**Kick-off: left-hand baitcasting reel for saltwater jigging**

Anglers who jig from boats hold the rod in the right hand and wind with the left, for hours at a time. We need a round baitcasting reel for them: it sits on top of the rod, is palmed by the right hand and cranked by the left. Plan for 12,000 a year.

What it must do:
- Hold 250 m of 0.35 mm line. The line must lie evenly without help from a finger, and must not slip behind the spool's rims.
- Take in at least 70 cm of line per crank turn on a full spool.
- Wind against a steady 20 N at the line with no more than 40 N at the hand.
- Let a fish take line against a drag that can be set up to 60 N on a full spool, adjusted while fishing, and that keeps its setting.
- Never let the crank run backward under that pull. If the device that holds it slips, a second one must catch it.
- Free the spool with the right thumb, with no more than 15 N. Cranking must connect it again.
- Let the angler adjust how freely the spool runs, so that it doesn't overrun when the jig falls or is cast.

Limits:
- The palm end measures no more than 80 mm across, over everything.
- No more than 400 g without line.
- The foot clamps into standard reel seats of sizes 16 to 18.
- It works in spray and salt water, and is rinsed and greased by its owner. Water that gets in must be able to run out.

Processes and suppliers are open.

The designer's answer:

## What the line asks of the gears

I design for 70 N at the line, a little above the 60 N asked. On a full spool the line leaves at a radius of 21 mm:

- Spool torque: 70 N × 21 mm = 1.47 N m.
- 70 cm per turn needs a ratio of at least 700 / (2π × 21) = 5.3. I take 81 teeth on 13, or 6.23, so that some speed is left as the spool empties.
- Crank torque at 70 N: 1.47 × 6.23 = 9.2 N m.
- At 20 N the crank needs 2.62 N m. A 78 mm crank makes that 34 N at the hand, before friction.

## Layout and the options weighed

The spool runs across the rod. Its pinion sits on the spool's own axis, and the drive shaft lies 23.5 mm away, forward and down. The line guide's worm lies in front, driven from the drive shaft.

| Choice | Taken | Alternative | Why it loses |
|---|---|---|---|
| Spool | 44 mm across, 30 mm wide | 38 mm across | Needs about 33 mm of mean width for 250 m, against 27 mm now, and takes in only 70 cm a turn at this ratio |
| Gear module | 0.5 | 0.6 | Stronger teeth, but the gear housing reaches 58 mm from the spool axis, not 49 mm |
| Freeing the spool | Pinion slides off a cross pin | Pinion slides out of mesh | Needs over 8 mm of travel, not 2.5 mm, and teeth must find each other again |
| Holding the crank | Roller clutch, with a ratchet behind it | Seven-tooth ratchet alone | The crank could fall back up to 51°, or 70 mm at the knob |
| Body | One-piece frame | Plates on pillars | Bearing alignment would depend on every pillar joint |

The spool's line space is about 35,800 mm³. Divided by 0.35² mm², that is 290 m. The rims run with a 0.2 mm gap inside the frame and the palm cover, less than the line's thickness.

## Letting line go at a set pull

The drive gear turns freely on the ratchet's hub. Three phenolic laminate washers, keyed to the gear, alternate with steel plates keyed to the shaft, and a fourth washer lies under the gear. That gives five slipping faces at a mean radius of 13.5 mm and one at 8.6 mm.

Four disc springs press the stack with about 740 N when flat. At a friction of 0.15 the torque is 740 × 0.15 × (5 × 13.5 + 8.6) mm = 8.4 N m, or about 65 N at the line. At 0.2 it is 86 N. A shoulder on the drive shaft takes the thrust, so the housing doesn't carry it.

The star runs on M8 × 0.5, so the springs go from free to flat in 3.6 turns. Twenty clicks a turn keep the setting.

## Stopping the crank

A 12 N m roller clutch in the gear cover holds the shaft against 9.2 N m. Its race is a separate sleeve, hardened to 60 HRC. If the rollers slip, the ratchet drags a clip along, and the clip swings the backup pawl into a tooth. In winding the same clip holds the pawl clear, so it is silent.

## Freeing the spool with a thumb

The thumb bar turns a cam by 22°. Two ramps lift a yoke and the pinion by 2.5 mm, which leaves 0.7 mm between the pinion and the cross pin. The two yoke springs push back with about 9 N. At the thumb that is 9 × 2.5/3.7 × 13/35 = 2.3 N, before friction and the toggle spring; I estimate 5 N in all.

The toggle spring holds the cam over and flips a small pawl into the ratchet's gaps. On cranking, a tooth throws that pawl back and the pinion returns.

## Taming the free spool

A fluted cap presses on the shaft's end through rubber, for a constant light friction. Four sliding shoes rub a drum as speed rises, and each can be switched off.

## Laying the line

A worm with crossed grooves moves the guide 28.6 mm over the 30 mm spool. One crank turn gives 21/17 × 6 = 7.4 mm, or 1.2 mm per spool turn, so the layers cross and are less likely to dig in. The guide stands still while line runs out, and the line then leaves at a slant.

## Pieces, materials and processes at 12,000 a year

| Pieces | Material | Process | What it asks of the shape |
|---|---|---|---|
| Frame, gear cover | Aluminium 6061-T6 | Forged, milled, anodised | Draft outside, rounded inside corners |
| Palm cover, spool, tension cap and its bush, worm tube | 6061-T6 | Turned, milled where needed, anodised | Related seats cut in one chucking |
| Star; crank arm | 6061-T6 | Turned and milled; blanked, bent and milled | Wide bends, cutter radii |
| Foot, line guide | 6061-T6 | Milled, anodised | Cutter radii in inside corners; the guide's thread masked |
| Gear | Phosphor bronze | Turned, hobbed | Run-out for the hob |
| Pinion | Stainless 420 | Turned, hobbed, hardened | Run-out for the hob, grinding stock on its bearing fits |
| Drag nut | Phosphor bronze, nickel plated | Turned, fluted | Thread masked |
| Drive shaft, ratchet, guide pawl | Stainless 420 | Turned, milled, hardened | Grinding stock on shaft and ratchet fits |
| Clutch sleeve | 100Cr6, hard chromed | Turned, broached, hardened, ground | Room for the chrome |
| Spool shaft, worm, posts, guide rod | Stainless 303 | Turned | Chamfers, reliefs |
| Plates, clutch link, backup pawl | Stainless 301 | Stamped | One thickness each |
| Friction washers, shims | Phenolic laminate | Laser cut | Flat |
| Cam, brake hub, shoes, worm gear | Acetal | Moulded | Draw direction along the bores |
| Thumb bar, yoke, level gear, knob core | PA6-GF30 | Moulded | Even walls |
| Knob grip | EVA foam | Moulded round the core | Parted at its widest |
| Worm bushes, guide liners | Acetal | Turned | Press fit outside, running fit inside |
| Handle nut; knob spindle | Stainless 316; 304 | Turned | Hexagon bar; a tail to rivet |
| Kick pawl; pawl clip; nut retainer | Stainless 304; phosphor bronze; aluminium 5052-H32 | Stamped | One thickness each |
| Knob end plate | ABS | Moulded, chromed | Draft, even walls |

I forge the frame because silicon-rich die-casting alloys anodise poorly, and this body lives in salt water.

Ball bearings, roller clutch, disc springs, screws, pins, O-ring and the zirconia line eye are bought.

## Building it from the frame outward

1. Press pins, pawl post and pinion bearing into the frame; fit the clutch link and thumb bar.
2. Hold the guide in the window, slide in the tube with its worm, then the rod and the guide pawl.
3. Fit the drive shaft, bearing plate, worm gear and foot.
4. Add cam, yoke posts, toggle spring and kick pawl, then level gear and ratchet with its backup pawl.
5. Add pinion with yoke and springs, drive gear, drag stack and sleeve.
6. Close with the gear cover, its bearings and roller clutch already in.
7. Insert the spool from the palm side and close that cover.
8. Add tension cap, disc springs, click plate, star, crank, nut and retainer.

## Check against the brief

| Target | Verdict |
|---|---|
| 250 m of 0.35 mm line | About 290 m if it packs closely; crossed layers pack more loosely, so to be tested |
| Even lay, no line behind the rims | Stroke 28.6 mm on 30 mm, rim gap 0.2 mm; lay to be tested |
| 70 cm per turn | Met: 82 cm |
| 40 N at the hand | 34 N before friction; to be tested |
| Drag to 60 N, keeps its setting | 65 to 86 N estimated; to be tested with greased washers too, as below a friction of 0.14 it misses 60 N and needs stronger springs |
| Crank never runs back, second catch | Both provided; to be tested at full drag |
| Thumb force 15 N, cranking reconnects | About 5 N estimated; both to be tested |
| Adjustable free running | Cap and four shoes; to be tested |
| Palm end 80 mm | Met: about 72 mm over the worm's lobe, or 75 mm with the thumb bar |
| 400 g | Missed: about 433 g estimated. The foot and line guide are of milled 6061-T6, because in stainless they would weigh 3.9 cm³ × 5.3 g/cm³ = 21 g more. Pockets in the frame, covers, star and arm must yield the other 33 g; to be weighed out piece by piece, and it costs some stiffness |
| Seats 16 to 18 | To be tested: the foot is 15.6 mm wide but 69 mm long, which may be too long for short seats and would then have to be shortened |
| Salt water, drainage | Missed in the palm ring and in the worm tube's seat, to be tested elsewhere. Water that enters the palm ring by the thumb bar's slot runs into its lower hollow, which holds over 2 cm³ and has no way out: it needs a 6 mm hole at its lowest point. Without drains the gear housing and the frame's trough under the spool would have to be tipped to empty, so the gear cover has a 6 mm hole at its lowest point and the trough one beside the foot. The worm tube's seat has its own, but only 2 mm wide. A drop in a 6 mm hole carries up to 4 × 0.072 N/m / (6 mm × 9.8 kN/m³) = 4.9 mm of water, of which 3 mm hang below the hole and 1.3 to 1.8 mm fill it. So under 1 mm should stay inside, which has to be tested; some grease will wash out. The worm tube's drain can carry 4.9 × 6/2.05 = 14 mm, so its seat, 8 mm high, can stay full and needs a wider hole, also a lower one, as this starts 2 mm above the seat's floor. Corrosion to be tested. Greasing the gears means taking off crank, star, palm cover and spool, because one screw of the gear cover sits behind the spool; owners must try it, and if they can't, that screw has to move |

Weak spots that stay open until each is proved or changed:
- **Gear teeth.** The tooth force is 1.47 N m / 3.25 mm = 452 N. By Lewis, the pinion's teeth bear 452 / (8 × 0.5 × 0.34) = 330 MPa, which is near bronze's yield, so the pinion is of hardened stainless 420. The gear's teeth are bronze and bear 452 / (8 × 0.5 × 0.42) = 269 MPa. So 70 N is a peak, not a steady load. Runs at the 60 N asked still load them with 269 × 60/70 = 231 MPa again and again, and the bronze's fatigue has to be worked out.
- **High friction.** At 0.2 the drag loads the roller clutch with 11.3 of its 12 N m, too little room for a guessed friction, and would load a bronze pinion's teeth with 330 × 86/70 = 405 MPa, beyond yield. With dry washers the star mustn't be screwed fully in, and with any washers it mustn't be forced once it turns stiff, because past flat springs its thread clamps without limit; the owner's instructions must say both. A fixed stop won't do: after 0.2 mm of washer wear it would leave 65 × 1.6/1.8 = 58 N of the springs' 1.8 mm travel. The star needs a stop that can be reset for wear, to end the drag at 70 N; the model has none yet. The bronze gear's teeth bear 452 × 86/70 / (8 × 0.5 × 0.42) = 331 MPa at 86 N, near yield, so their strength has to be tested, and their wear against steel.
- **Crank seat.** The aluminium arm's flats are small for 9.2 N m and need the nut's clamping; to be tested, once their bearing pressure is worked out. If they give, the arm needs a steel insert.
- **Corrosion.** The sleeve rusts if its chrome is breached; if salt spray gets through, it must be of hardened stainless. The bronze nut on a stainless shaft relies on grease. The line guide's bare aluminium thread relies on thread lock against its stainless cap.
- **Tension cap thread.** It sits on a bonded bush, so the bond must be proved.
- **No sound.** Nothing clicks when a fish takes line; I have yet to ask the buyer whether it should.

The model below has neither the pockets that the weight calls for nor the palm ring's drain, the wider and lower one for the worm tube's seat and the star's stop, and I won't release the reel without them.

design.py (build123d, millimetres) builds the pieces and their assembly, and ends with product, the parts list, where each made piece names the folder of its shop programs. Its other words: bodies: what moves as one, the first standing still; joins: how the copies of a body hold; joints: a tree, each at 0 in the pose drawn; holds_by: the pair that keeps a setting, or hand, or load; stops: copies that meet at the end of a range; couples: gears, screws, belts and cables; followers: pushed along until they touch; springs: their two ends; order: each copy with the way it comes from, and how far; show: about six seconds of the product at work; stands: false if it is held, hung or bolted down; mounted: what a wall, door or bench holds; comes_out: pulls right out; pushed: stays until it is moved on; bends: pressed aside as the other moves; yearly: how many are made in a year; spec: the ratings, loads, sizes and flows of such a product; tolerances: datums, sizes and fits that matter, by piece. Part 1 of 3:

FILE: design.py
"""Round baitcasting reel, left-hand wind.

Reel coordinates: Z runs along the spool toward the handle, from the seam of the gear cover; X points to the rear, Y up.
Shafts and housings keep the reel's Z; flat pieces lie on their own Z = 0. Profiles are (radius, z) or (radius, z, fillet).
"""
from functools import cache
from math import acos, asin, atan2, cos, degrees, dist, pi, radians, sin, sqrt, tan

from build123d import *


def polar(r, angle, about=(0, 0)):
    return about[0] + r * cos(radians(angle)), about[1] + r * sin(radians(angle))


def heading(a, b):
    return degrees(atan2(b[1] - a[1], b[0] - a[0]))


# Gears
module, pinion_teeth, gear_teeth, shift, backlash = 0.5, 13, 81, 0.3, 0.05
level_module, level_teeth, worm_teeth, level_backlash = 0.7, 21, 17, 0.15
level_z, level_w, worm_gear_z, worm_gear_w = -0.6, 2.7, -0.9, 2.6
teeth_z, teeth_top, tooth_lead = 5.5, 13.5, 0.6
drive_r, drive_angle, worm_angle = module * (pinion_teeth + gear_teeth) / 2, 215, 162
drive_at = polar(drive_r, drive_angle)
worm_at = polar(level_module * (level_teeth + worm_teeth) / 2, worm_angle, drive_at)

# Frame
palm_r, ring_r, plate_r, bore_r, lobe_r = 31.5, 31.6, 33, 24.5, 6.2
lobe_blend, plate_blend = 4.2, 6.2  # the plate's inside corners take the cutter's radius
palm_z, lobe_z, mid_z, window, bulge_z = -60.5, -57.5, -28.5, 40, -3.5
shell_slope = (plate_r - ring_r) / (bulge_z - lobe_z)  # rings and bridges are one cone
window_0, window_1, window_r = mid_z - window / 2, mid_z + window / 2, 3.2
bevel_w, bevel_angle, bevel_arcs = 4, 14, [((-38, 20), (93, 60)), ((151, 20), (171, 9))]  # each end: its angle, and the radius of its run-out
rest_tilt, rest_h, rest_rear, rest_under, rest_z, rest_l, rest_blend = 18, 29.1, 1.8, 21.3, -30, 29.5, 5
rest_pitch, rest_rows = 6.3, [(5, 2.4, 3.2, 7.4), (4, 1.5, 2.2, 11.2)]  # count, diameter, countersink, forward of the axis
pad_y, pad_depth, bridge_w, foot_pitch = -25.8, 0.4, 34, 23
floor_z, relief_z, wall, corner_r = -2, -5.9, 1.8, 2.6
recess_r, recess_z, seat_boss_r, seat_boss_z, pilot_r = 22.2, -7, 7.5, -12, 7
hollow_r, hollow_w, hollow_z, hollow_arcs = 26, 7, -50, [(104, 161), (224, 316), (344, 436)]
cover_screw_r, cover_screws, dowel_r, dowel_lead, dowel_d = 29, [47, 320], 29.5, 11, 2.5
lug_r, lug_w, back_screw_at, back_boss_r, back_screw_z = 30, 9, polar(19, 142), 2.8, -4.8
palm_screw_r, palm_screws = 28, [90, 210, 330]
bearing_screw_r, bearing_screw_angle, bearing_plate_t = 11, 115, 0.8
rod_at, rod_d, rod_tip_d = (-28.3, 0), 3, 2
drain_at, lead_in = polar(2.6, 200, worm_at), 0.3
drain_d, trough_drain_z, cover_drain_z = 6, -14, 3.5  # at the low points of the trough under the spool and of the gear housing

# Gear cover
bulge_r, nose_r, flank_r = 25.5, 15.5, 41
cover_h, cover_crown, dome_h, dome_taper, dome_crown, dome_run, dome_edge = 8, 2, 16, 1.5, 1.2, 9, 1.5
pad_z, pad_r, boss_foot_r, boss_r, boss_blend, boss_step_z, boss_neck_r, boss_seam_z = 18, 10.5, 14.5, 11.3, 2.5, 24, 10.8, 28.2
boss_nose_r, boss_top = 9.8, 31.5  # the nose stands in the star's skirt, which keeps spray off the bearing
ceiling_z, dome_ceiling_z, dome_wall, cover_screw_z, head_bore, sunk_d = 7, 15, 2.5, 6.3, 5.4, 5
clutch_d, clutch_z, clutch_l, inner_boss_r, bush_d = 18, 11.3, 16, 10.5, 15  # roller clutch HF1216

# Spool and brake
spool_r, spool_w, flange_dish = 22, 30, 3
arbor_r, flange_t, skirt_z = 5, 1, -7.8  # the flanges thicken from the rim to the arbor
spool_bore, spool_knurl, shaft_ends, pin_z, pin_d = 5.5, (-30, -15), (-62, 23.4), -7.8, 2
spool_float, bearing_flange_d, bearing_flange_t = 0.3, 12.6, 0.8  # with the cap slack, the flange of the spool's bearing stops on the frame
spool_bearing_z = seat_boss_z - spool_float - bearing_flange_t
palm_bearing_z, pinion_bearing_z, top_bearing_z, drive_bearing_z, cover_bearing_z = -61, -5, 16.4, -5.9, boss_top - 4
brake_z, drum_r, drum_mouth_z, hub_r, shoes, shoe_l, shoe_d, shoe_bore, shoe_lip = -51, 12, -47.5, 5, 4, 3.5, 4.1, 1.9, 1
shim_d, shim_t, seat_fit = 9, 0.8, 0.01
cushion_d, cushion_t, cushion_set = 6.4, 3, 0.15  # one turn of the cap squeezes the rubber by a quarter
cap_r, cap_z, cap_top, flutes, flute_d, flute_depth, flute_z = 9.5, 18.6, 28.3, 64, 1.5, 0.12, 22.3
cap_thread, o_ring_z = 14, 20.1

# Drive and drag
shaft_d, shaft_flats, collar_d, collar_flats, arm_flats, nut_thread, fine, drag_pitch = 8, 6.5, 10, 8, 5, 7, 0.75, 0.5
clip_d, clip_w = 3.2, 0.7  # groove for a DIN 6799 clip
ratchet_z, ratchet_t, ratchet_r, ratchet_root, ratchet_teeth, ratchet_gap, ratchet_phase, gear_bore = 2.2, 1.5, 12.5, 10, 7, 37, 28, 14
fibre_t, web_t, plate_t, pressure_t, drag_r, drag_in, ears, ear_w = 0.5, 2.5, 0.5, 1.5, 16.5, 11, 6, 2.5
gear_z = ratchet_z + ratchet_t + fibre_t
stack_z = gear_z + web_t
pressure_z = stack_z + 3 * fibre_t + 2 * plate_t
sleeve_z, sleeve_top, sleeve_d, thrust_t = pressure_z + pressure_t, boss_top + 0.8, 12, 0.3
discs, disc_t, disc_h = 4, 0.7, 0.95  # 1.15 high when free; from there to flat, 740 N, is 3.6 turns of the star
disc_z = sleeve_top
click_z = disc_z + discs * disc_h
drag_nut_z, drag_nut_d, cup_r, cup_bore_r, cup_depth, cup_t = click_z + plate_t + thrust_t, 11, 9.5, 8.25, 1.3, 1.2
clicks, click_d, click_depth = 20, 2.5, 0.3

# Backup pawl: it takes the load if the roller clutch slips
dog_r, dog_angle, dog_l, dog_t, dog_eye_r, dog_heel, dog_swing = 16.5, 90, 10, 1.2, 3.3, 4, 17
dog_post_d, dog_bore, dog_foot_d, dog_boss_r, leaf_t = 4, 4.2, 5, 4.2, 0.3
dog_at, dog_lean = polar(dog_r, dog_angle, drive_at), degrees(acos((dog_r ** 2 + dog_l ** 2 - ratchet_root ** 2) / (2 * dog_r * dog_l)))
DOG = Pos(dog_at) * Rot(Z=dog_angle + 90 - dog_swing / 2)  # at half its swing, its Y points to the drive shaft

# Handle
star_arms, star_r, star_angle, star_hub_r, star_z, star_root_z, star_face_z, star_top = 5, 34, 2, 10.8, 29.4, 34.6, 40, 42.5
star_recess_r, star_recess_z = 8.5, star_top - 0.7
crank, crank_angle, arm_z, arm_t, arm_hub_r, arm_end_r, arm_edge = 78, 48, 43.5, 4, 11.5, 6.5, 1
arm_tail, arm_bends, arm_drop, arm_slots = 3, (32, 47), 6.5, [(22.5, 14, 6), (58, 15, 4)]  # a slot's centre, length, width
arm_bend_r = 4 * arm_t  # tempered plate takes a wide bend
nut_flats, nut_h, retainer_t, retainer_r, lock_r = 10, 10, 1, 8, 9.7
knob_angle, ferrule_r, neck_z, ferrule_z, egg_z, egg = 12, 7, 3, 11, 50.5, (32, 17.3, 19)  # the egg's half axes
neck_rows = [(ferrule_z, ferrule_r, ferrule_r), (15, 7.8, 7.4), (20, 9.3, 7.9), (24, 11, 8.5), (28, 13.3, 9.3), (31, 15.6, 10), (34, 18.7, 11.1), (37, 22.7, 12.6)]  # z, half axes
badge_l, badge_w, badge_r, badge_pitch = 31.5, 12, 5, 24
badge_z, badge_screw_z = 64.8, 66
knob_bearing_z, tip_bearing_z, spindle_d, spindle_root_d, spindle_collar_d, spindle_top, rivet_r, rivet_h = 3, 38.8, 6, 7, 11, 42, 3.8, 1

# Clutch
thumb_angle, thumb_swing, lift = 25, 22, 2.5
link_t, cam_t, cam_r, shelf, post_r, peg_r, tab_r, tab_w, tab_pitch = 1.2, 1.4, 14.2, 0.8, 10, 11, 26.3, 7, 14
cam_z, cam_top = floor_z + link_t, floor_z + link_t + cam_t
yoke_z, yoke_t, yoke_angle, neck_d = cam_top + shelf, 3, drive_angle + 90, 5.4
post_z, post_top, post_d, post_thread, post_foot_d, post_collar_d, post_slot = -6.5, dome_ceiling_z - 0.2, 2.4, 2, 3, 4.4, (0.5, 0.9)
pivot_r, kick_l, kick_w, kick_t, kick_z, kick_bore, hook_y, hook_d = 18.5, 18.5, 2.4, 1.2, ratchet_z + 0.15, 4.2, 4.5, 1
pivot_at, anchor_at, kick_pin_at, kick_pin_z = polar(pivot_r, yoke_angle), polar(29, 292), [(-3.6, -17.8), (-4.4, -24.8)], -4.6
# Once the pinion is free, the toggle spring flips the kick pawl from the outer pin to the inner one, in the ratchet's way
kick_angle = heading(pivot_at, kick_pin_at[1]) - degrees(asin((kick_w + dowel_d) / 2 / dist(pivot_at, kick_pin_at[1])))
hook_at = polar(hook_y, kick_angle + 90, pivot_at)
toggle_d, toggle_z, toggle_leg, toggle_r, toggle_turns, toggle_pitch, toggle_foot_z = 0.7, -1.3, 4.6, 2.3, 4, 0.72, -4.8
bar_steps = [(39, 15.2, 5, 3, 0.6), (33, 13.2, 9.8, 5, 4)]  # length, width, height, corner and edge of the thumb bar's base and its crowned pad
bar_r, bar_wall = 25.4, 1.6

# Level wind
tube_d, tube_bore, tube_ends, tube_slot = 10, 8, (-52, floor_z + bearing_plate_t), 5
key_y, key_z = -3.5, floor_z - 0.15  # the bearing plate lies in a step of the tube, which then can neither turn nor slide out
worm_d, worm_lead, worm_turns, groove_w, groove_depth, journal_d, journal_flat = 7, 6, 5, 1.3, 1.3, 3.92, 2.4
stroke, turn_lead, turn_in = worm_lead * worm_turns, 2, 30  # a flatter groove leaves the main one so many degrees before each end
guide_w, guide_r, guide_top, guide_boss, guide_boss_r, guide_edge = 8, 6.8, 27.8, 9.4, 3.4, 1.9
funnel_rows = [(-7.2, 5.8, 27.4, 7), (-4, 11.8, 26.5, 6), (-1.5, 14, 25.7, 5), (0.8, 15, 25, 4)]  # x, from y, to y, width
eye_y, eye_l, eye_w, eye_t, eye_rim, liner_span, liner_d, rod_liner_d = 20, 11.5, 5.4, 2.2, 1.1, (-3, 2.6), 11.5, 4.5
pawl_d, pawl_tip, pawl_shoulder, pawl_end, pawl_tail_d, pawl_tail, blade_t, blade_tip_t, blade_hollow = 4.38, 2.45, 3.7, 6.7, 2.4, 8.8, 1, 0.25, 4

# Foot: fits the hoods of reel seats of sizes 16 to 18
foot_l, foot_w, foot_t, foot_taper, foot_tip_w, foot_tip_t, foot_tip_r, seat_r = 69, 15.6, 2.4, 10, 12, 0.9, 3.5, 12
foot_crown, foot_screw_z, pedestal_l, pedestal_w = 3, -2.2, 31, 10


def shape(points):
    """A polygon; a third number rounds that corner."""
    with BuildSketch() as sketch:
        with BuildLine():
            Polyline([p[:2] for p in points], close=True)
        make_face()
        for x, y, r in (p for p in points if len(p) == 3):
            fillet(sketch.vertices().sort_by_distance((x, y))[0], r)
    return sketch.sketch


def notch(span, r, root):
    """The four corners of a groove in a profile."""
    return [(r, span[0]), (root, span[0]), (root, span[1]), (r, span[1])]


def turned(profile):
    with BuildPart() as part:
        with BuildSketch(Plane.XZ):
            add(shape(profile))
        revolve(axis=Axis.Z)
    return part.part


def ring(bore, outside, height):
    return turned([(bore / 2, 0), (outside / 2, 0), (outside / 2, height), (bore / 2, height)])


def corners(sketch):
    """The vertices at which an outline kinks."""
    def way(edge, vertex):
        return edge % (0 if (edge @ 0 - Vector(vertex)).length < 1e-4 else 1)
    meeting = [(v, [way(e, v) for e in sketch.edges() if v.distance_to(e) < 1e-4]) for v in sketch.vertices()]
    return [v for v, ways in meeting if len(ways) == 2 and abs(ways[0].dot(ways[1])) < 0.999]


def arc_slot(r, start, end, width):
    with BuildSketch() as sketch:
        SlotArc(Edge.make_circle(r, start_angle=start, end_angle=end), width)
    return sketch.sketch


def taper_slot(r0, r1, length):
    """Two circles on the X axis and the tangents between them."""
    lean = degrees(acos((r0 - r1) / length))
    with BuildSketch() as sketch:
        with BuildLine():
            ThreePointArc(polar(r0, lean), (-r0, 0), polar(r0, -lean))
            Line(polar(r0, -lean), polar(r1, -lean, (length, 0)))
            ThreePointArc(polar(r1, -lean, (length, 0)), (length + r1, 0), polar(r1, lean, (length, 0)))
            Line(polar(r1, lean, (length, 0)), polar(r0, lean))
        make_face()
    return sketch.sketch


def oval(r0, r1, length, flank):
    """Two circles on the X axis and arcs of radius flank between them."""
    x = ((flank - r0) ** 2 - (flank - r1) ** 2 + length ** 2) / (2 * length)
    centre, end = (x, -sqrt((flank - r0) ** 2 - x ** 2)), (length, 0)
    a, b = polar(flank, heading(centre, (0, 0)), centre), polar(flank, heading(centre, end), centre)
    with BuildSketch() as sketch:
        with BuildLine():
            ThreePointArc((a[0], -a[1]), (-r0, 0), a)
            RadiusArc(a, b, flank)
            ThreePointArc(b, (length + r1, 0), (b[0], -b[1]))
            RadiusArc((b[0], -b[1]), (a[0], -a[1]), flank)
        make_face()
    return sketch.sketch


ALONG_GEARS = Pos(drive_at) * Rot(Z=drive_angle - 180)


def gear_case(inset=0):
    return ALONG_GEARS * oval(bulge_r - inset, nose_r - inset, drive_r, flank_r - inset)


def flatted(d, flats):
    with BuildSketch() as sketch:
        Circle(d / 2)
        Rectangle(2 * d, flats, mode=Mode.INTERSECT)
    return sketch.sketch


def involute(teeth, x=0, play=backlash, module=module):
    """Teeth of 20 degrees, one of them on +X."""
    pitch = module * teeth / 2
    base, root, tip = pitch * cos(radians(20)), pitch - (1.25 - x) * module, pitch + (1 + x) * module

    def half(r):
        a = acos(min(base / r, 1))
        return degrees((pi * module / 2 + 2 * x * module * tan(radians(20)) - play) / (2 * pitch) + tan(radians(20)) - radians(20) - tan(a) + a)
    flank, step, edges = (root, (root + tip) / 2, tip), 360 / teeth, []
    for k in range(teeth):
        up, down = ([polar(r, k * step + side * half(r)) for r in flank[::-side]] for side in (-1, 1))
        edges += [Edge.make_three_point_arc(*up), Edge.make_line(up[2], down[0]), Edge.make_three_point_arc(*down), Edge.make_line(down[2], polar(root, (k + 1) * step - half(root)))]
    return Face(Wire(edges))


def bores(places, d, z0, z1):
    """Holes along Z, to subtract."""
    with BuildPart() as part:
        with BuildSketch(Plane.XY.offset(z0)):
            with Locations(*places):
                Circle(d / 2)
        extrude(amount=z1 - z0)
    return part.part


def plate_outline(inset):
    with BuildSketch() as sketch:
        Circle(plate_r)
        add(gear_case(inset))
        fillet(corners(sketch), plate_blend)
    return sketch.sketch


def gear_room():
    with BuildSketch() as sketch:
        Circle(plate_r - wall)
        add(gear_case(wall))
        for start, end in cover_lugs:
            add(arc_slot(lug_r, start, end, lug_w), mode=Mode.SUBTRACT)
        fillet(corners(sketch), corner_r)
    return sketch.sketch


cover_screw_at = [polar(cover_screw_r, a) for a in cover_screws]
dowel_at = [polar(dowel_r, a + dowel_lead) for a in cover_screws]
palm_screw_at = [polar(palm_screw_r, a) for a in palm_screws]
post_at = [polar(post_r, yoke_angle + a) for a in (0, 180)]
cover_lugs = [(a, a + dowel_lead) for a in cover_screws]
rest_holes = [(d, sunk, -forward, rest_z + (k - (n - 1) / 2) * rest_pitch) for n, d, sunk, forward in rest_rows for k in range(n)]
bevel_z, bevel_slope = window_0 + window_r, tan(radians(bevel_angle))  # the bevel runs on into the corners of the windows
bevel_r = ring_r + shell_slope * (window_0 - bevel_w - lobe_z) - bevel_slope * (bevel_w + window_r)
foot_screw_at = [(x, 0) for x in (-foot_pitch / 2, foot_pitch / 2)]
tab_slot = (tab_r + link_t / 2, thumb_angle - thumb_swing - 4.5, thumb_angle + 4.5, 3.2)
bearing_screw_at = [polar(bearing_screw_r, bearing_screw_angle + a, drive_at) for a in (0, 180)]
REST = Rot(Z=rest_tilt)
dog_tip = polar(dog_l, 90 - dog_lean - dog_swing / 2)
dog_back = polar(3.5, heading((0, 0), dog_tip) - 90 - (90 - 2 * dog_lean), dog_tip)  # its end lies flat on a tooth
dog_way = heading((dog_heel, -dog_eye_r), dog_back)
stop_pin_at = tuple((DOG * Pos(polar(dowel_d / 2, dog_way - 90, polar(-3.2, dog_way, dog_back)))).position)[:2]


def floor_relief():
    """The pocket between the seats in the frame's floor."""
    with BuildSketch() as sketch:
        Circle(plate_r - wall - corner_r)
        for place, r in ((0, 0), cam_r), (drive_at, 9), (worm_at, 7), (back_screw_at, 4.5), (dog_at, 6), *[(p, 3) for p in (rod_at, anchor_at, stop_pin_at, *kick_pin_at, *bearing_screw_at)]:
            with Locations(place):
                Circle(r + corner_r, mode=Mode.SUBTRACT)
        for start, end in cover_lugs:
            add(arc_slot(lug_r - 1, start, end, lug_w + 2 + 2 * corner_r), mode=Mode.SUBTRACT)
        offset(amount=corner_r)
    return sketch.sketch


def frame_shell():
    with BuildPart() as shell:
        with BuildSketch(Plane.XY.offset(lobe_z)) as lobed:
            Circle(ring_r)
            with Locations(worm_at):
                Circle(lobe_r)
            fillet(corners(lobed), lobe_blend)
        extrude(amount=bulge_z - lobe_z)
        draft(shell.faces().filter_by(GeomType.CYLINDER), Plane.XY.offset(lobe_z), -degrees(atan2(shell_slope, 1)))
        add(turned([(0, palm_z), (palm_r, palm_z), (ring_r, lobe_z), (0, lobe_z)]))
    return shell.part


def frame_hollows():  # in the palm ring
    with BuildPart() as hollows:
        with BuildSketch(Plane.XY.offset(palm_z - 2)):
            for start, end in hollow_arcs:
                add(arc_slot(hollow_r, start, end, hollow_w))
        extrude(amount=hollow_z - palm_z + 2, taper=3)
        fillet(hollows.faces().group_by(Axis.Z)[-1].edges(), 1)
    return hollows.part


def pedestal(play=0):
    with BuildSketch() as sketch:
        RectangleRounded(pedestal_l + 2 * play, pedestal_w + 2 * play, 3 + play)
    return sketch.sketch

@cache
def make_frame():
    far = 50
    with BuildPart(mode=Mode.PRIVATE) as scoop:
        Box(far, far, rest_l + 2 * rest_blend, align=(Align.MAX, Align.MIN, Align.CENTER))
        fillet(scoop.edges(), rest_blend)
    with BuildPart() as frame:
        add(frame_shell())
        with BuildSketch(Plane.XY.offset(bulge_z)):
            add(plate_outline(wall + 0.1))
        extrude(amount=-bulge_z)
        add(turned([(0, palm_z), (bore_r, palm_z), (bore_r, window_1), (recess_r, window_1), (recess_r, recess_z), (0, recess_z)]), mode=Mode.SUBTRACT)
        # Windows: they leave the thumb rest and the foot bridge
        for x, high in (-bridge_w / 2, 2 * far), (0, rest_under):
            with BuildSketch(Plane.YZ.offset(x)):
                with Locations((rest_under - high / 2, mid_z)):
                    RectangleRounded(high, window, window_r)
            extrude(amount=-far, mode=Mode.SUBTRACT)
        with BuildSketch(Plane.XZ):
            with Locations((bridge_w / 2 + far, mid_z)):
                RectangleRounded(2 * far, window, window_r)
        extrude(amount=far, both=True, mode=Mode.SUBTRACT)
        with BuildSketch(Plane(REST * Plane.XZ.location)):
            with Locations((far - rest_rear, mid_z)):
                RectangleRounded(2 * far, window, window_r)
        extrude(amount=-far, mode=Mode.SUBTRACT)
        with Locations(REST * Pos(rest_blend - rest_rear, rest_h, rest_z)):
            add(scoop.part, mode=Mode.SUBTRACT)
        for d, sunk, x, z in rest_holes:
            with Locations(REST * Pos(x, rest_h, z) * Rot(X=-90)):
                CounterSinkHole(d / 2, sunk / 2, 9, 90)
        # Seat of the foot
        with Locations((0, pad_y - far / 2, mid_z)):
            Box(far, far, window, mode=Mode.SUBTRACT)
        with BuildSketch(Plane((0, pad_y, rest_z), x_dir=(1, 0, 0), z_dir=(0, 1, 0))):
            add(pedestal(0.15))
        extrude(amount=pad_depth, mode=Mode.SUBTRACT)
        with Locations(*[Pos(x, pad_y, rest_z) * Rot(X=90) for x, _ in foot_screw_at]):
            Hole(1.25, 8)
        with Locations((0, pad_y, trough_drain_z)):  # drain, beside the foot
            Cylinder(drain_d / 2, drain_d, rotation=(90, 0, 0), mode=Mode.SUBTRACT)
        # Bevel on the palm ring
        high = 2 * (bevel_w + window_r)
        for ends in bevel_arcs:
            with BuildSketch(Plane(Rot(Z=ends[0][0]) * Plane.XZ.location)):
                add(shape([(bevel_r, bevel_z), (bevel_r + bevel_slope * high, bevel_z), (bevel_r + bevel_slope * high, bevel_z - high)]))
            revolve(axis=Axis.Z, revolution_arc=ends[1][0] - ends[0][0], mode=Mode.SUBTRACT)
            for angle, r in ends:
                with Locations(polar(bevel_r + r, angle)):
                    add(turned([(0, bevel_z), (r, bevel_z), (r - bevel_slope * high, bevel_z - high), (0, bevel_z - high)]), mode=Mode.SUBTRACT)
        # Room for the mechanism, and its seats
        add(bores([(0, 0)], 2 * seat_boss_r, seat_boss_z, recess_z))
        add(frame_hollows(), mode=Mode.SUBTRACT)
        with BuildSketch(Plane.XY.offset(floor_z)):
            add(gear_room())
            Circle(pilot_r, mode=Mode.SUBTRACT)
            add(Pos(dog_at) * Rot(Z=heading(dog_at, back_screw_at)) * taper_slot(dog_boss_r, back_boss_r, dist(dog_at, back_screw_at)), mode=Mode.SUBTRACT)
        extrude(amount=-floor_z, mode=Mode.SUBTRACT)
        with BuildSketch(Plane.XY.offset(relief_z)):
            add(floor_relief())
        extrude(amount=floor_z - relief_z, mode=Mode.SUBTRACT)
        with BuildSketch(Plane.XY.offset(palm_z)):  # through both plates: its ends stop the thumb bar
            add(arc_slot(*tab_slot))
        extrude(amount=floor_z - palm_z, mode=Mode.SUBTRACT)
        for hole in frame_holes.values():
            add(bores(*hole), mode=Mode.SUBTRACT)
    return frame.part

frame_holes = {  # places, diameter, from z, to z
    "spool bearing": ([(0, 0)], 11 + seat_fit, seat_boss_z, 0),
    "pinion bearing": ([(0, 0)], 12 - seat_fit, pinion_bearing_z, 0),
    "drive bearing": ([drive_at], 15, drive_bearing_z, floor_z),
    "drive relief": ([drive_at], 12.5, drive_bearing_z - 0.25, floor_z),
    "bearing screws": (bearing_screw_at, 2.5, -6.6, floor_z),
    "tube": ([worm_at], tube_d, tube_ends[0] - 0.85, floor_z),
    "worm clip": ([worm_at], 8, tube_ends[0] - 3.2, window_0),
    "drain": ([drain_at], 2.05, lobe_z, tube_ends[0]),
    "rod": ([rod_at], rod_d, palm_z, window_0),
    "rod tip": ([rod_at], rod_tip_d + 0.05, window_1, floor_z),
    "posts": (post_at, post_thread, recess_z, floor_z),
    "pawl post": ([dog_at], dog_foot_d, recess_z, 0),
    "kick pins": ([*kick_pin_at, stop_pin_at], dowel_d - 0.02, kick_pin_z - 0.6, floor_z),
    "dowels": (dowel_at, dowel_d - 0.02, -4.6, 0),
    "anchor": ([anchor_at], toggle_d + 0.1, toggle_foot_z - 0.5, floor_z),
    "cover screws": (cover_screw_at, 2.5, -5.5, 0),
    "back screw": ([back_screw_at], 2.9, recess_z, 0),
    "back screw head": ([back_screw_at], 6, recess_z, back_screw_z),
    "palm screws": (palm_screw_at, 2.5, palm_z, -54),
}
cover_holes = {
    "clutch": ([drive_at], clutch_d - 0.02, clutch_z, boss_top),  # R6; clutch and bearing are pressed flush with its ends; the thin nose gives, and spares the bearing
    "bush": ([(0, 0)], bush_d, dome_ceiling_z, pad_z),
    "screws": (cover_screw_at, 2.9, 0, cover_h),
    "screw heads": (cover_screw_at, head_bore, cover_screw_z, cover_h + cover_crown),
    "dowels": (dowel_at, dowel_d + 0.03, 0, 4.5),
    "back screw": ([back_screw_at], 2.5, 0, 6.5),
}
dome_profile = [(0.4, cover_h), (dome_taper, dome_h, dome_edge), (dome_run, dome_h + dome_crown), (dome_run, cover_h)]  # in from the outline, z
boss_profile = [(0, pad_z), (boss_r + boss_blend + 0.2, pad_z), (boss_r, pad_z, boss_blend), (boss_r, boss_step_z), (boss_neck_r, boss_step_z),
                (boss_neck_r, boss_seam_z), (boss_nose_r, boss_seam_z), (boss_nose_r, boss_top), (0, boss_top)]


def crown_section():
    with BuildSketch() as section:
        with BuildLine():
            Polyline((0, cover_h + cover_crown), (0, cover_h), (plate_r - 0.3, cover_h))
            TangentArc((0, cover_h + cover_crown), (plate_r - 0.3, cover_h), tangent=(1, 0))
        make_face()
    return section.sketch


def pad_outline():
    with BuildSketch() as pad:
        Circle(boss_foot_r)
        with Locations((drive_r / 2, 0)):
            SlotCenterToCenter(drive_r, 2 * pad_r)
        fillet(corners(pad), corner_r)
    return ALONG_GEARS * pad.sketch


@cache
def cover_outside():
    with BuildPart() as dome:
        with BuildSketch(Plane(ALONG_GEARS * Pos(X=-bulge_r) * Plane.XZ.location)):
            add(shape(dome_profile))
        sweep(path=gear_case().wire())
        with BuildSketch(Plane.XY.offset(cover_h)):
            add(gear_case(dome_run))
        extrude(amount=dome_h + dome_crown - cover_h)
    with BuildPart() as cover:
        with BuildSketch():
            add(plate_outline(0))
        extrude(amount=cover_h)
        with BuildSketch(Plane.XZ):
            add(crown_section())
        revolve(axis=Axis.Z)
        add(dome.part)
        with BuildSketch(Plane.XY.offset(dome_h)):
            add(pad_outline())
        extrude(amount=pad_z - dome_h)
        with Locations(drive_at):
            add(turned([(0, dome_h), (boss_r + boss_blend + 0.2, dome_h), *boss_profile[1:]]))
    return cover.part


@cache
def make_gear_cover():
    with BuildPart() as cover:
        add(cover_outside())
        with BuildSketch():  # skirt round the frame's bulge
            add(gear_case())
            add(offset(plate_outline(wall + 0.1), 0.15, mode=Mode.PRIVATE), mode=Mode.SUBTRACT)
        extrude(amount=bulge_z)
        # Room for the mechanism
        with BuildSketch():
            add(gear_room())
            with Locations(back_screw_at):
                Circle(back_boss_r, mode=Mode.SUBTRACT)
        extrude(amount=ceiling_z, mode=Mode.SUBTRACT)
        with BuildSketch(Plane.XY.offset(ceiling_z)) as room:
            add(gear_case(dome_wall))
            with Locations(back_screw_at):
                Circle(back_boss_r, mode=Mode.SUBTRACT)
            fillet(corners(room), corner_r)
        extrude(amount=dome_ceiling_z - ceiling_z, mode=Mode.SUBTRACT)
        add(bores([drive_at], 2 * inner_boss_r, clutch_z, dome_ceiling_z))
        with Locations((drive_at[0], drive_at[1] - bulge_r, cover_drain_z)):  # drain
            Cylinder(drain_d / 2, drain_d, rotation=(90, 0, 0), mode=Mode.SUBTRACT)
        for hole in cover_holes.values():
            add(bores(*hole), mode=Mode.SUBTRACT)
    return cover.part


spool_0, spool_1 = mid_z - spool_w / 2, mid_z + spool_w / 2
palm_top, palm_rim_z, palm_floor_z, palm_screw_z, drum_floor_z = -64, -62, -61.7, -62.1, palm_bearing_z + 4
spigot_r, waist_r, waist, palm_pockets = bore_r - 0.04, 23.2, (-58, window_0 - 1.5), [(6.5, drum_r), (drum_r + 1.2, recess_r)]
palm_cover_profile = [
    (0, palm_top), (12, palm_top, 150), (palm_r, palm_rim_z, 0.8), (palm_r, palm_z), (spigot_r, palm_z), *notch(waist, spigot_r, waist_r),
    (spigot_r, window_0 + 1), (recess_r + 0.8, spool_0), (recess_r, spool_0), (recess_r, drum_mouth_z), (drum_r + 0.6, drum_mouth_z), (drum_r, drum_mouth_z - 0.6),
    (drum_r, drum_floor_z), (5 - seat_fit / 2, drum_floor_z), (5 - seat_fit / 2, palm_bearing_z),
    (shim_d / 2, palm_bearing_z), (shim_d / 2, shaft_ends[0] - shim_t), (0, shaft_ends[0] - shim_t)]


def make_palm_cover():
    with BuildPart() as cover:
        add(turned(palm_cover_profile))
        with BuildSketch(Plane.XY.offset(palm_floor_z)):
            for inner, outer in palm_pockets[::-1]:
                Circle(outer)
                Circle(inner, mode=Mode.SUBTRACT)
        extrude(amount=drum_mouth_z - palm_floor_z, mode=Mode.SUBTRACT)
        with Locations(*[Pos(*p, palm_top) * Rot(X=180) for p in palm_screw_at]):
            CounterSinkHole(1.45, sunk_d / 2 + palm_screw_z - palm_top, palm_z - palm_top, 90)
    return cover.part


web_r, web_0, web_1 = 9, spool_0 + 0.3, spool_1 - 0.3
spool_profile = [
    (spool_bore / 2, web_0), (web_r, web_0), (spool_r - 1, spool_0 - flange_t), (spool_r, spool_0 - flange_t), (spool_r, spool_0, 0.5),
    (arbor_r, spool_0 + flange_dish, 3), (arbor_r, spool_1 - flange_dish, 3), (spool_r, spool_1, 0.5), (spool_r, skirt_z), (spool_r - 1, skirt_z),
    (spool_r - 1, spool_1 + flange_t), (web_r, web_1), (spool_bore / 2 + lead_in, web_1), (spool_bore / 2, web_1 - lead_in)]


def make_spool():
    return turned(spool_profile)


spool_shaft_profile = [  # knurled under the spool and the brake hub
    (0, shaft_ends[0]), (1.2, shaft_ends[0]), (1.5, shaft_ends[0] + 0.3), (1.5, drum_floor_z + 0.2), (2.2, drum_floor_z + 0.2), (2.5, drum_floor_z + 0.5), (2.5, spool_0), (spool_bore / 2 - 0.01, spool_0 + 1),
    (spool_bore / 2 - 0.01, spool_knurl[0]), (spool_bore / 2 + 0.025, spool_knurl[0]), (spool_bore / 2 + 0.025, spool_bearing_z), (2.5, spool_bearing_z), (2.5, pin_z + 2), (1.5, pin_z + 3), (1.5, shaft_ends[1] - 0.3), (1.2, shaft_ends[1]), (0, shaft_ends[1])]


def make_spool_shaft():
    with BuildPart() as shaft:
        add(turned(spool_shaft_profile))
        with Locations((0, 0, pin_z)):
            Cylinder(pin_d / 2 - 0.01, 10, rotation=(0, 90, 0), mode=Mode.SUBTRACT)
    return shaft.part


spoke_d, bead_r, head_r, spoke_end = 1.6, hub_r + shoe_lip + 0.1, 9.7, 10.7
spoke_profile = [  # a shoe snaps over the head and stays on; pushed in behind the bead, it is switched off
    (0, 0), (spoke_d / 2, 0), (spoke_d / 2, bead_r), (0.99, bead_r + 0.25), (0.99, bead_r + 0.45), (spoke_d / 2, bead_r + 0.7),
    (spoke_d / 2, head_r), (1.025, head_r), (1.025, head_r + 0.4), (spoke_d / 2, spoke_end), (0, spoke_end)]


def make_brake_hub():
    with BuildPart() as hub:
        Cylinder(hub_r, 4)
        with PolarLocations(0, shoes):
            add(turned(spoke_profile), rotation=(0, 90, 0))
        Hole(2.46)
    return hub.part


def make_brake_shoe():
    return turned([(shoe_bore / 2, 0), (shoe_d / 2, 0), (shoe_d / 2, shoe_l), (1.2, shoe_l), (1.2, shoe_lip), (shoe_bore / 2, shoe_lip)])


def make_cushion():
    with BuildPart() as cushion:
        with BuildSketch():
            Circle(cushion_d / 2)
        extrude(amount=cushion_t)
    return cushion.part


def make_shim():
    with BuildPart() as shim:
        with BuildSketch():
            Circle(shim_d / 2 - 0.1)
        extrude(amount=shim_t)
    return shim.part


bush_top, bush_thread_z, bush_land_r, bush_mouth, bush_lip_z = 25.5, 22.5, 7.4, 8, 24.8  # its lip keeps the shim in
o_ring_groove, bush_relief = (o_ring_z - 0.65, o_ring_z + 0.65), (bush_thread_z - 1.3, bush_thread_z)
bush_profile = [  # bonded in the cover, so that its bearing seat keeps its size; M14 x 0.75, and the groove of a 13 x 1 O-ring
    (5.5 - seat_fit / 2, dome_ceiling_z - 1), (8, dome_ceiling_z - 1), (8, dome_ceiling_z), (bush_d / 2 - 0.015, dome_ceiling_z), (bush_d / 2 - 0.015, pad_z - 0.4), (bush_land_r, pad_z),
    *notch(o_ring_groove, bush_land_r, 6.6), *notch(bush_relief, bush_land_r, 6.4)[:3],
    (cap_thread / 2, bush_thread_z), (cap_thread / 2, bush_top - 0.5), (6.5, bush_top),
    (bush_mouth / 2, bush_top), (bush_mouth / 2, bush_lip_z), (shim_d / 2, bush_lip_z), (shim_d / 2, top_bearing_z + 4), (5.5 - seat_fit / 2, top_bearing_z + 4)]


def make_cap_bush():
    return turned(bush_profile)


cap_pocket_d, cap_pocket_z = cushion_d + 0.4, shaft_ends[1] + shim_t + cushion_t - cushion_set
cap_floor_z = cap_pocket_z - 0.35
cap_thread_z, cap_groove = (22.2, cap_floor_z - 1.3), (cap_z + 1.3, cap_z + 2.2)
flute_at = [polar(cap_r + flute_d / 2 - flute_depth, 360 / flutes * k) for k in range(flutes)]
cap_profile = [
    (bush_land_r + 0.35, cap_z), (cap_r, cap_z), *notch(cap_groove, cap_r, cap_r - 0.4), (cap_r, cap_top - 0.8), (cap_r - 0.8, cap_top), (0, cap_top),
    (0, cap_pocket_z), (cap_pocket_d / 2, cap_pocket_z), (cap_pocket_d / 2, cap_floor_z), (7.1, cap_floor_z), (7.1, cap_thread_z[1]), (cap_thread / 2, cap_thread_z[1]),
    (cap_thread / 2, cap_thread_z[0]), (bush_land_r + 0.05, cap_thread_z[0] - 0.4), (bush_land_r + 0.05, cap_z + 0.4)]


def make_tension_cap():
    with BuildPart() as cap:
        add(turned(cap_profile))
        add(bores(flute_at, flute_d, flute_z, cap_top), mode=Mode.SUBTRACT)
    return cap.part


pinion_z, pinion_top, slot_w, slot_top = pin_z - 0.8, top_bearing_z + 4, pin_d + 0.15, pin_z + 1.6
pinion_r = module * (pinion_teeth / 2 + 1 + shift)
pinion_profile = [
    (2.6, pinion_z), (3.7, pinion_z), (3.985, pinion_z + 0.3), (3.985, cam_top - 0.1), (neck_d / 2, cam_top - 0.1), (neck_d / 2, teeth_z), (pinion_r, teeth_z), (pinion_r, teeth_top - tooth_lead), (pinion_r - tooth_lead, teeth_top),
    (2.485, teeth_top), (2.485, pinion_top - 0.3), (2.2, pinion_top), (1.6, pinion_top), (1.6, pin_z + 3.4), (2.6, pin_z + 2.8)]


def make_pinion():
    with BuildPart() as pinion:
        add(turned(pinion_profile))
        with BuildSketch(Plane.XY.offset(teeth_z)):
            Circle(pinion_r + 1)
            add(involute(pinion_teeth, shift), mode=Mode.SUBTRACT)
        extrude(amount=teeth_top - teeth_z, mode=Mode.SUBTRACT)
        with BuildSketch(Plane.YZ):  # slot for the cross pin, with lead-ins
            add(shape([(side * y, z) for side in (1, -1) for y, z in [(slot_w / 2 + 0.3, pinion_z), (slot_w / 2, pinion_z + 0.3), (slot_w / 2, slot_top)][::side]]))
        extrude(amount=5, both=True, mode=Mode.SUBTRACT)
    return pinion.part


gear_r = module * (gear_teeth / 2 + 1 - shift)
ear_at = [polar(drag_r, 360 / ears * k) for k in range(ears)]
rim_r, rim_z = 18, pressure_z + 0.5
gear_profile = [
    (gear_bore / 2, gear_z), (ratchet_root, gear_z), (ratchet_root + 0.6, gear_z + 0.6), (rim_r, teeth_z), (gear_r - tooth_lead, teeth_z), (gear_r, teeth_z + tooth_lead), (gear_r, teeth_top),
    (rim_r, teeth_top), (rim_r, rim_z), (drag_r, rim_z), (drag_r, stack_z), (gear_bore / 2, stack_z)]


def make_drive_gear():  # it has no clicker for line going out
    with BuildPart() as gear:
        add(turned(gear_profile))
        with BuildSketch(Plane.XY.offset(teeth_z)):
            Circle(gear_r + 1)
            add(involute(gear_teeth, -shift), mode=Mode.SUBTRACT)
        extrude(amount=teeth_top - teeth_z, mode=Mode.SUBTRACT)
        add(bores(ear_at, ear_w, stack_z, rim_z), mode=Mode.SUBTRACT)
    return gear.part


def make_drag_washer():
    with BuildPart() as washer:
        with BuildSketch():
            Circle(drag_r - 0.3)
            with PolarLocations(drag_r - 0.4, ears):
                SlotCenterToCenter(0.8, ear_w - 0.6)
            Circle(drag_in, mode=Mode.SUBTRACT)
        extrude(amount=fibre_t)
    return washer.part


def make_ratchet_washer():
    return ring(gear_bore + 0.3, 2 * ratchet_root - 0.2, fibre_t)


def keyed_plate(thickness, r=drag_r - 0.7, d=collar_d, flats=shaft_flats):
    with BuildPart() as plate:
        with BuildSketch():
            Circle(r)
            add(flatted(d + 0.2, flats + 0.2), mode=Mode.SUBTRACT)
        extrude(amount=thickness)
    return plate.part


def make_drag_plate():
    return keyed_plate(plate_t)


def make_pressure_plate():
    return keyed_plate(pressure_t)


def make_arm_washer():
    return keyed_plate(plate_t, star_recess_r - 1, shaft_d, arm_flats)


def make_click_plate():  # keyed; its two springy fingers click in the flutes of the drag nut
    with BuildPart() as plate:
        with BuildSketch():
            Circle(8)
            with PolarLocations(0, 2):
                add(arc_slot(6.55, -10, 100, 0.7), mode=Mode.SUBTRACT)
                add(shape([polar(6.55, -13), polar(9, -13), polar(9, -7), polar(6.55, -7)]), mode=Mode.SUBTRACT)
            with PolarLocations(cup_bore_r + click_depth + 0.05 - 0.8, 2):
                Circle(0.8)
            add(flatted(shaft_d + 0.2, shaft_flats + 0.2), mode=Mode.SUBTRACT)
        extrude(amount=plate_t)
    return plate.part


def make_bearing_plate():  # holds the drive shaft in by its flange, and the level wind by its tube
    x, y = worm_at[0] - drive_at[0], worm_at[1] - drive_at[1]
    tongue_y = y + key_y - 0.1
    with BuildPart() as plate:
        with BuildSketch():
            with PolarLocations(0, 2, bearing_screw_angle):
                add(taper_slot(8, 3, bearing_screw_r))
            with Locations((x, y)):
                Circle(tube_d / 2 + 0.4, mode=Mode.SUBTRACT)
            add(shape([(0, tongue_y), (x - 4.5, tongue_y, 0.5), (x - 4.5, tongue_y - 3.5, 1.5), (0, -8)]))
            Circle(collar_d / 2 + 0.2, mode=Mode.SUBTRACT)
            with PolarLocations(bearing_screw_r, 2, bearing_screw_angle):
                Circle(1.45, mode=Mode.SUBTRACT)
        extrude(amount=bearing_plate_t)
    return plate.part


ratchet_top, journal_r, journal_top, collar_bore = ratchet_z + ratchet_t, gear_bore / 2 - 0.02, stack_z + 0.1, (collar_d + 0.1, shaft_flats + 0.1)
ratchet_profile = [(3.2, ratchet_z), (ratchet_r, ratchet_z), (ratchet_r, ratchet_top), (journal_r, ratchet_top), (journal_r, journal_top - 0.2), (journal_r - 0.2, journal_top), (3.2, journal_top)]

def make_ratchet():  # its hub is the drive gear's journal; a tooth kicks the clutch with its front, and meets the backup pawl with its back
    with BuildPart() as ratchet:
        add(turned(ratchet_profile))
        with BuildSketch(Plane.XY.offset(ratchet_z)) as gaps:
            with PolarLocations(0, ratchet_teeth, ratchet_phase):
                add(shape([(0, 0), polar(2 * ratchet_r, 0), polar(2 * ratchet_r, -ratchet_gap)]) - Circle(ratchet_root, mode=Mode.PRIVATE))
            fillet(gaps.vertices().filter_by(lambda v: dist((v.X, v.Y), (0, 0)) < ratchet_r), 0.8)
            add(flatted(*collar_bore))
        extrude(amount=journal_top - ratchet_z, mode=Mode.SUBTRACT)
    return ratchet.part


def make_backup_pawl():
    with BuildPart() as pawl:
        with BuildSketch():
            add(shape([(-dog_heel, -dog_eye_r, 0.5), (dog_heel, -dog_eye_r), (*dog_back, 0.5), dog_tip, (0, 1), (-dog_heel, 0, 1)]))
            Circle(dog_eye_r - 0.05)
            Circle(dog_bore / 2, mode=Mode.SUBTRACT)
        extrude(amount=dog_t)
    return pawl.part


def clip_leaf():
    with BuildSketch() as leaf:
        add(shape([(-dog_heel, -dog_eye_r), (dog_heel, -dog_eye_r), (dog_heel, dog_l), (-dog_heel, dog_l)]))
        with Locations((0, dog_r)):
            Circle((ratchet_r + ratchet_root) / 2, mode=Mode.SUBTRACT)
        Circle(dog_post_d / 2 + 0.25, mode=Mode.SUBTRACT)
    return leaf.sketch


def make_pawl_clip():  # its leaves pinch the ratchet, which drags the pawl silently clear in winding, and into a tooth on the way back
    with BuildPart() as clip:
        with BuildSketch(Plane.XY.offset(-leaf_t), Plane.XY.offset(ratchet_t)):
            add(clip_leaf())
        extrude(amount=leaf_t)
        with BuildSketch(Plane.XZ.offset(dog_eye_r)):
            with Locations((0, -leaf_t / 2)):
                Rectangle(2 * dog_heel, leaf_t)
        revolve(axis=Axis((0, -dog_eye_r, ratchet_t / 2), (-1, 0, 0)), revolution_arc=180)
    return clip.part


dog_seat_z, dog_post_top = ratchet_z - leaf_t - 0.15, 4.9
dog_post_profile = [
    (0, recess_z + 0.3), (dog_foot_d / 2 - 0.2, recess_z + 0.3), (dog_foot_d / 2 + 0.012, recess_z + 0.9), (dog_foot_d / 2 + 0.012, 0), (3.5, 0), (3.5, dog_seat_z),
    (dog_post_d / 2, dog_seat_z), (dog_post_d / 2, dog_post_top - 0.3), (dog_post_d / 2 - 0.3, dog_post_top), (0, dog_post_top)]


def make_pawl_post():
    return turned(dog_post_profile)


sleeve_bore = (shaft_d + 0.12, shaft_flats + 0.12)
race_top, race_d, slide_d = cover_bearing_z - 0.4, sleeve_d - 0.02, sleeve_d - 0.04  # hard chrome adds 0.02
sleeve_profile = [  # the clutch's race, and above it a journal that slides in the cover's bearing
    (3, sleeve_z + 1.6), (4.6, sleeve_z), (5.6, sleeve_z), (race_d / 2, sleeve_z + 0.4), (race_d / 2, race_top), (slide_d / 2, race_top), (slide_d / 2, sleeve_top - 0.7), (5.3, sleeve_top), (3, sleeve_top)]


def make_sleeve():
    with BuildPart() as sleeve:
        add(turned(sleeve_profile))
        with BuildSketch(Plane.XY.offset(sleeve_z)):
            add(flatted(*sleeve_bore))
        extrude(amount=sleeve_top - sleeve_z, mode=Mode.SUBTRACT)
    return sleeve.part


arm_top, shaft_top, star_thread_z, collar_top = arm_z + arm_t, 55, 34.5, sleeve_z - 0.7
shaft_z, shaft_flange, nut_relief = drive_bearing_z + 0.2, (drive_bearing_z + 3, floor_z - 0.15), (arm_top - 0.7, arm_top + 0.6)
drive_shaft_profile = [
    (0, shaft_z), (collar_d / 2 - 0.3, shaft_z), (collar_d / 2, shaft_z + 0.3), *notch(shaft_flange, collar_d / 2, 5.9),
    (collar_d / 2, collar_top - 0.3), (collar_d / 2 - 0.3, collar_top), (shaft_d / 2, collar_top), (shaft_d / 2, nut_relief[0] - 0.3),
    *notch(nut_relief, nut_thread / 2, 3), (nut_thread / 2, shaft_top - 0.5), (3, shaft_top), (0, shaft_top)]
shaft_steps = [(level_z, collar_flats), (ratchet_z, shaft_flats), (arm_z - plate_t, arm_flats)]


def make_drive_shaft():
    with BuildPart() as shaft:
        add(turned(drive_shaft_profile))
        for z, flats in shaft_steps:
            with Locations(*[(0, side * (flats / 2 + 5), z) for side in (1, -1)]):
                Box(20, 10, shaft_top - z, align=(Align.CENTER, Align.CENTER, Align.MIN), mode=Mode.SUBTRACT)
    return shaft.part


def small_gear(teeth, d, flats, width):
    with BuildPart() as gear:
        with BuildSketch():
            add(involute(teeth, play=level_backlash, module=level_module))
            add(flatted(d, flats), mode=Mode.SUBTRACT)
        extrude(amount=width)
    return gear.part


def make_level_gear():
    return small_gear(level_teeth, collar_d + 0.1, collar_flats + 0.1, level_w)

def make_worm_gear():
    return small_gear(worm_teeth, journal_d - 0.08, journal_flat, worm_gear_w)


cup_z, cup_top, skirt_top = drag_nut_z - cup_depth, drag_nut_z + cup_t, star_z + boss_top - boss_seam_z + 0.2
click_at = [polar(cup_bore_r + click_depth - click_d / 2, 360 / clicks * k) for k in range(clicks)]
drag_nut_profile = [  # M8 x 0.5, pressed into the star
    (shaft_d / 2, drag_nut_z), (cup_bore_r, drag_nut_z), (cup_bore_r, cup_z), (cup_r, cup_z), (cup_r, cup_top), (drag_nut_d / 2 + 0.025, cup_top),
    (drag_nut_d / 2 + 0.025, star_recess_z - 0.5), (drag_nut_d / 2 - 0.15, star_recess_z), (shaft_d / 2, star_recess_z)]


def make_drag_nut():
    with BuildPart() as nut:
        add(turned(drag_nut_profile))
        add(bores(click_at, click_d, cup_z, drag_nut_z), mode=Mode.SUBTRACT)
    return nut.part


star_profile = [
    (boss_nose_r + 0.2, star_z), (star_hub_r, star_z), (star_hub_r, star_root_z, 2), (star_r, star_face_z - 3.2), (star_r, star_face_z, 1), (star_hub_r, star_face_z, 1.5), (star_hub_r, star_top - 0.4), (star_hub_r - 0.4, star_top),
    (star_recess_r, star_top), (star_recess_r, star_recess_z), (drag_nut_d / 2, star_recess_z), (drag_nut_d / 2, cup_top), (cup_r + 0.15, cup_top), (cup_r + 0.15, skirt_top), (boss_nose_r + 0.2, skirt_top)]


def star_outline():
    return shape([(*polar(r, a + 360 / star_arms * k), blend) for k in range(star_arms) for r, a, blend in [(star_r - 0.3, -3.5, 1.5), (star_r - 0.3, 3.5, 1.5), (6.5, 180 / star_arms, 10)]])


def make_star():
    with BuildPart() as star:
        add(turned(star_profile))
        with BuildSketch(Plane.XY.offset(star_z)):
            add(star_outline())
        extrude(amount=star_top - star_z, mode=Mode.INTERSECT)
    return star.part


arm_slope = degrees(atan2(arm_drop, arm_bends[1] - arm_bends[0]))


def arm_plan(stretch=0):
    """The arm from above; stretch is what its flat blank is longer."""
    with BuildSketch() as plan:
        add(Pos(X=-arm_tail) * taper_slot(arm_hub_r, arm_end_r, arm_tail + crank + stretch))
        add(flatted(shaft_d + 0.15, arm_flats + 0.15), mode=Mode.SUBTRACT)
    return plan.sketch


def arm_side():
    (x0, x1), lean, start, end = arm_bends, arm_t * tan(radians(arm_slope / 2)), -2 * arm_hub_r, crank + 2 * arm_end_r
    return shape([(start, 0), (x0, 0, arm_bend_r), (x1, -arm_drop, arm_bend_r + arm_t), (end, -arm_drop), (end, arm_t - arm_drop),
                  (x1 + lean, arm_t - arm_drop, arm_bend_r), (x0 + lean, arm_t, arm_bend_r + arm_t), (start, arm_t)])


def make_arm():
    rim = arm_plan().face().outer_wire()
    with BuildPart() as arm:
        with BuildSketch(Plane.XZ):
            add(arm_side())
        extrude(amount=2 * arm_hub_r, both=True)
        with BuildSketch():
            add(arm_plan())
            for x, length, width in arm_slots:
                with Locations((x, 0)):
                    SlotOverall(length, width, mode=Mode.SUBTRACT)
        extrude(amount=2 * arm_drop, both=True, mode=Mode.INTERSECT)
        top = arm.faces().filter_by(lambda f: f.normal_at().Z > 0.5).edges()
        fillet(top.filter_by(lambda e: rim.distance_to(tuple(e @ 0.5)[:2]) < 0.01), arm_edge)
        with Locations((lock_r, 0)):
            Hole(1.5)
        with Locations((crank, 0)):
            Hole(spindle_d / 2)
    return arm.part


nut_bore_z, nut_thread_l = nut_h - 0.6, 8.25  # M7 x 0.75
nut_profile = [(nut_thread / 2, 0), (5.4, 0), (5.75, 0.2), (5.75, nut_h - 2.5), (4.9, nut_h - 2), (4.9, nut_h, 0.6), (0, nut_h), (0, nut_bore_z), (3.15, nut_bore_z), (3.15, nut_thread_l), (nut_thread / 2, nut_thread_l)]


def make_handle_nut():
    with BuildPart() as nut:
        add(turned(nut_profile))
        with BuildSketch():
            RegularPolygon(nut_flats / 2, 6, major_radius=False)
        extrude(amount=nut_h, mode=Mode.INTERSECT)
    return nut.part


def make_retainer():
    with BuildPart() as retainer:
        with BuildSketch():
            add(taper_slot(retainer_r, 3.5, lock_r))
            for turn in 0, 30:
                RegularPolygon(nut_flats / 2 + 0.15, 6, major_radius=False, rotation=turn, mode=Mode.SUBTRACT)
            with Locations((lock_r, 0)):
                Circle(1.7, mode=Mode.SUBTRACT)
        extrude(amount=retainer_t)
    return retainer.part


def spindle_profile(head_r=rivet_r, head_h=rivet_h):
    """The tail is riveted over behind the arm."""
    tail = [(0, -arm_t - head_h), (head_r, -arm_t - head_h), *([(head_r, -arm_t), (spindle_d / 2, -arm_t)] if head_r > spindle_d / 2 else [])]
    return [*tail, (spindle_d / 2, 0), (spindle_collar_d / 2, 0), (spindle_collar_d / 2, knob_bearing_z - 0.5), (4, knob_bearing_z - 0.5), (4, knob_bearing_z), (spindle_root_d / 2, knob_bearing_z), (spindle_root_d / 2, knob_bearing_z + 3.5),
            (2.3, 30), (2.3, tip_bearing_z), (2, tip_bearing_z), (2, spindle_top), (1.25, spindle_top), (1.25, spindle_top - 6.8), (0, spindle_top - 6.8)]


def make_spindle():
    return turned(spindle_profile())


badge_screw_at = [(x, 0) for x in (-badge_pitch / 2, badge_pitch / 2)]
egg_rows = [(egg_z + egg[2] * sin(radians(a)), egg[0] * cos(radians(a)), egg[1] * cos(radians(a))) for a in range(-35, 76, 11)]
stem_r, stem_waist_r, stem_mouth_r, stem_post_r, stem_post_z, stem_web = 5.4, 4.2, 4.3, 2.4, 56, 2
stem_profile = [(0, neck_z), (ferrule_r, neck_z, 0.4), (ferrule_r, ferrule_z), (stem_waist_r + 0.1, ferrule_z + 0.1), (stem_waist_r, 16), (stem_r, tip_bearing_z - 3), (stem_r + 0.3, badge_z), (0, badge_z)]
knob_bore = [(0, neck_z), (5.47, neck_z), (5.47, knob_bearing_z + 3), (4.8, knob_bearing_z + 3), (3.7, knob_bearing_z + 4), (3.45, ferrule_z), (2.7, 30), (2.6, tip_bearing_z - 1), (3.45, tip_bearing_z),
             (3.97, tip_bearing_z), (3.97, tip_bearing_z + 3), (stem_mouth_r, badge_z), (0, badge_z)]


@cache
def knob_stem():
    """The ferrule, and what the grip is moulded on: a stem, a web that keys it, and posts for the plate's screws."""
    with BuildPart() as stem:
        add(turned(stem_profile))
        with BuildSketch(Plane.XZ):
            add(shape([(side * x, z) for side in (1, -1) for x, z in [(stem_r / 2, egg_z - 10), (badge_pitch / 2, stem_post_z + 1), (badge_pitch / 2, badge_z)][::side]]))
        extrude(amount=stem_web / 2, both=True)
        with Locations(*badge_screw_at):
            add(turned([(0, stem_post_z), (stem_post_r, stem_post_z + 1.5, 1), (stem_post_r, badge_z), (0, badge_z)]))
    return stem.part


def make_knob_core():
    with BuildPart() as core:
        add(knob_stem())
        add(turned(knob_bore), mode=Mode.SUBTRACT)
        add(bores(badge_screw_at, 1.8, badge_z - 6, badge_z), mode=Mode.SUBTRACT)
    return core.part


def badge_outline(grow=0):
    with BuildSketch() as sketch:
        RectangleRounded(badge_l + 2 * grow, badge_w + 2 * grow, badge_r + grow)
    return sketch.sketch


@cache
def make_knob_grip():
    with BuildPart() as grip:
        for z, a, b in neck_rows + egg_rows:
            with BuildSketch(Plane.XY.offset(z)):
                Ellipse(a - 0.01, b - 0.02)
        loft()
        with BuildSketch(Plane.XY.offset(badge_z)):
            add(badge_outline(0.05))
        extrude(amount=6, taper=-1, mode=Mode.SUBTRACT)
        add(knob_stem(), mode=Mode.SUBTRACT)
    return grip.part
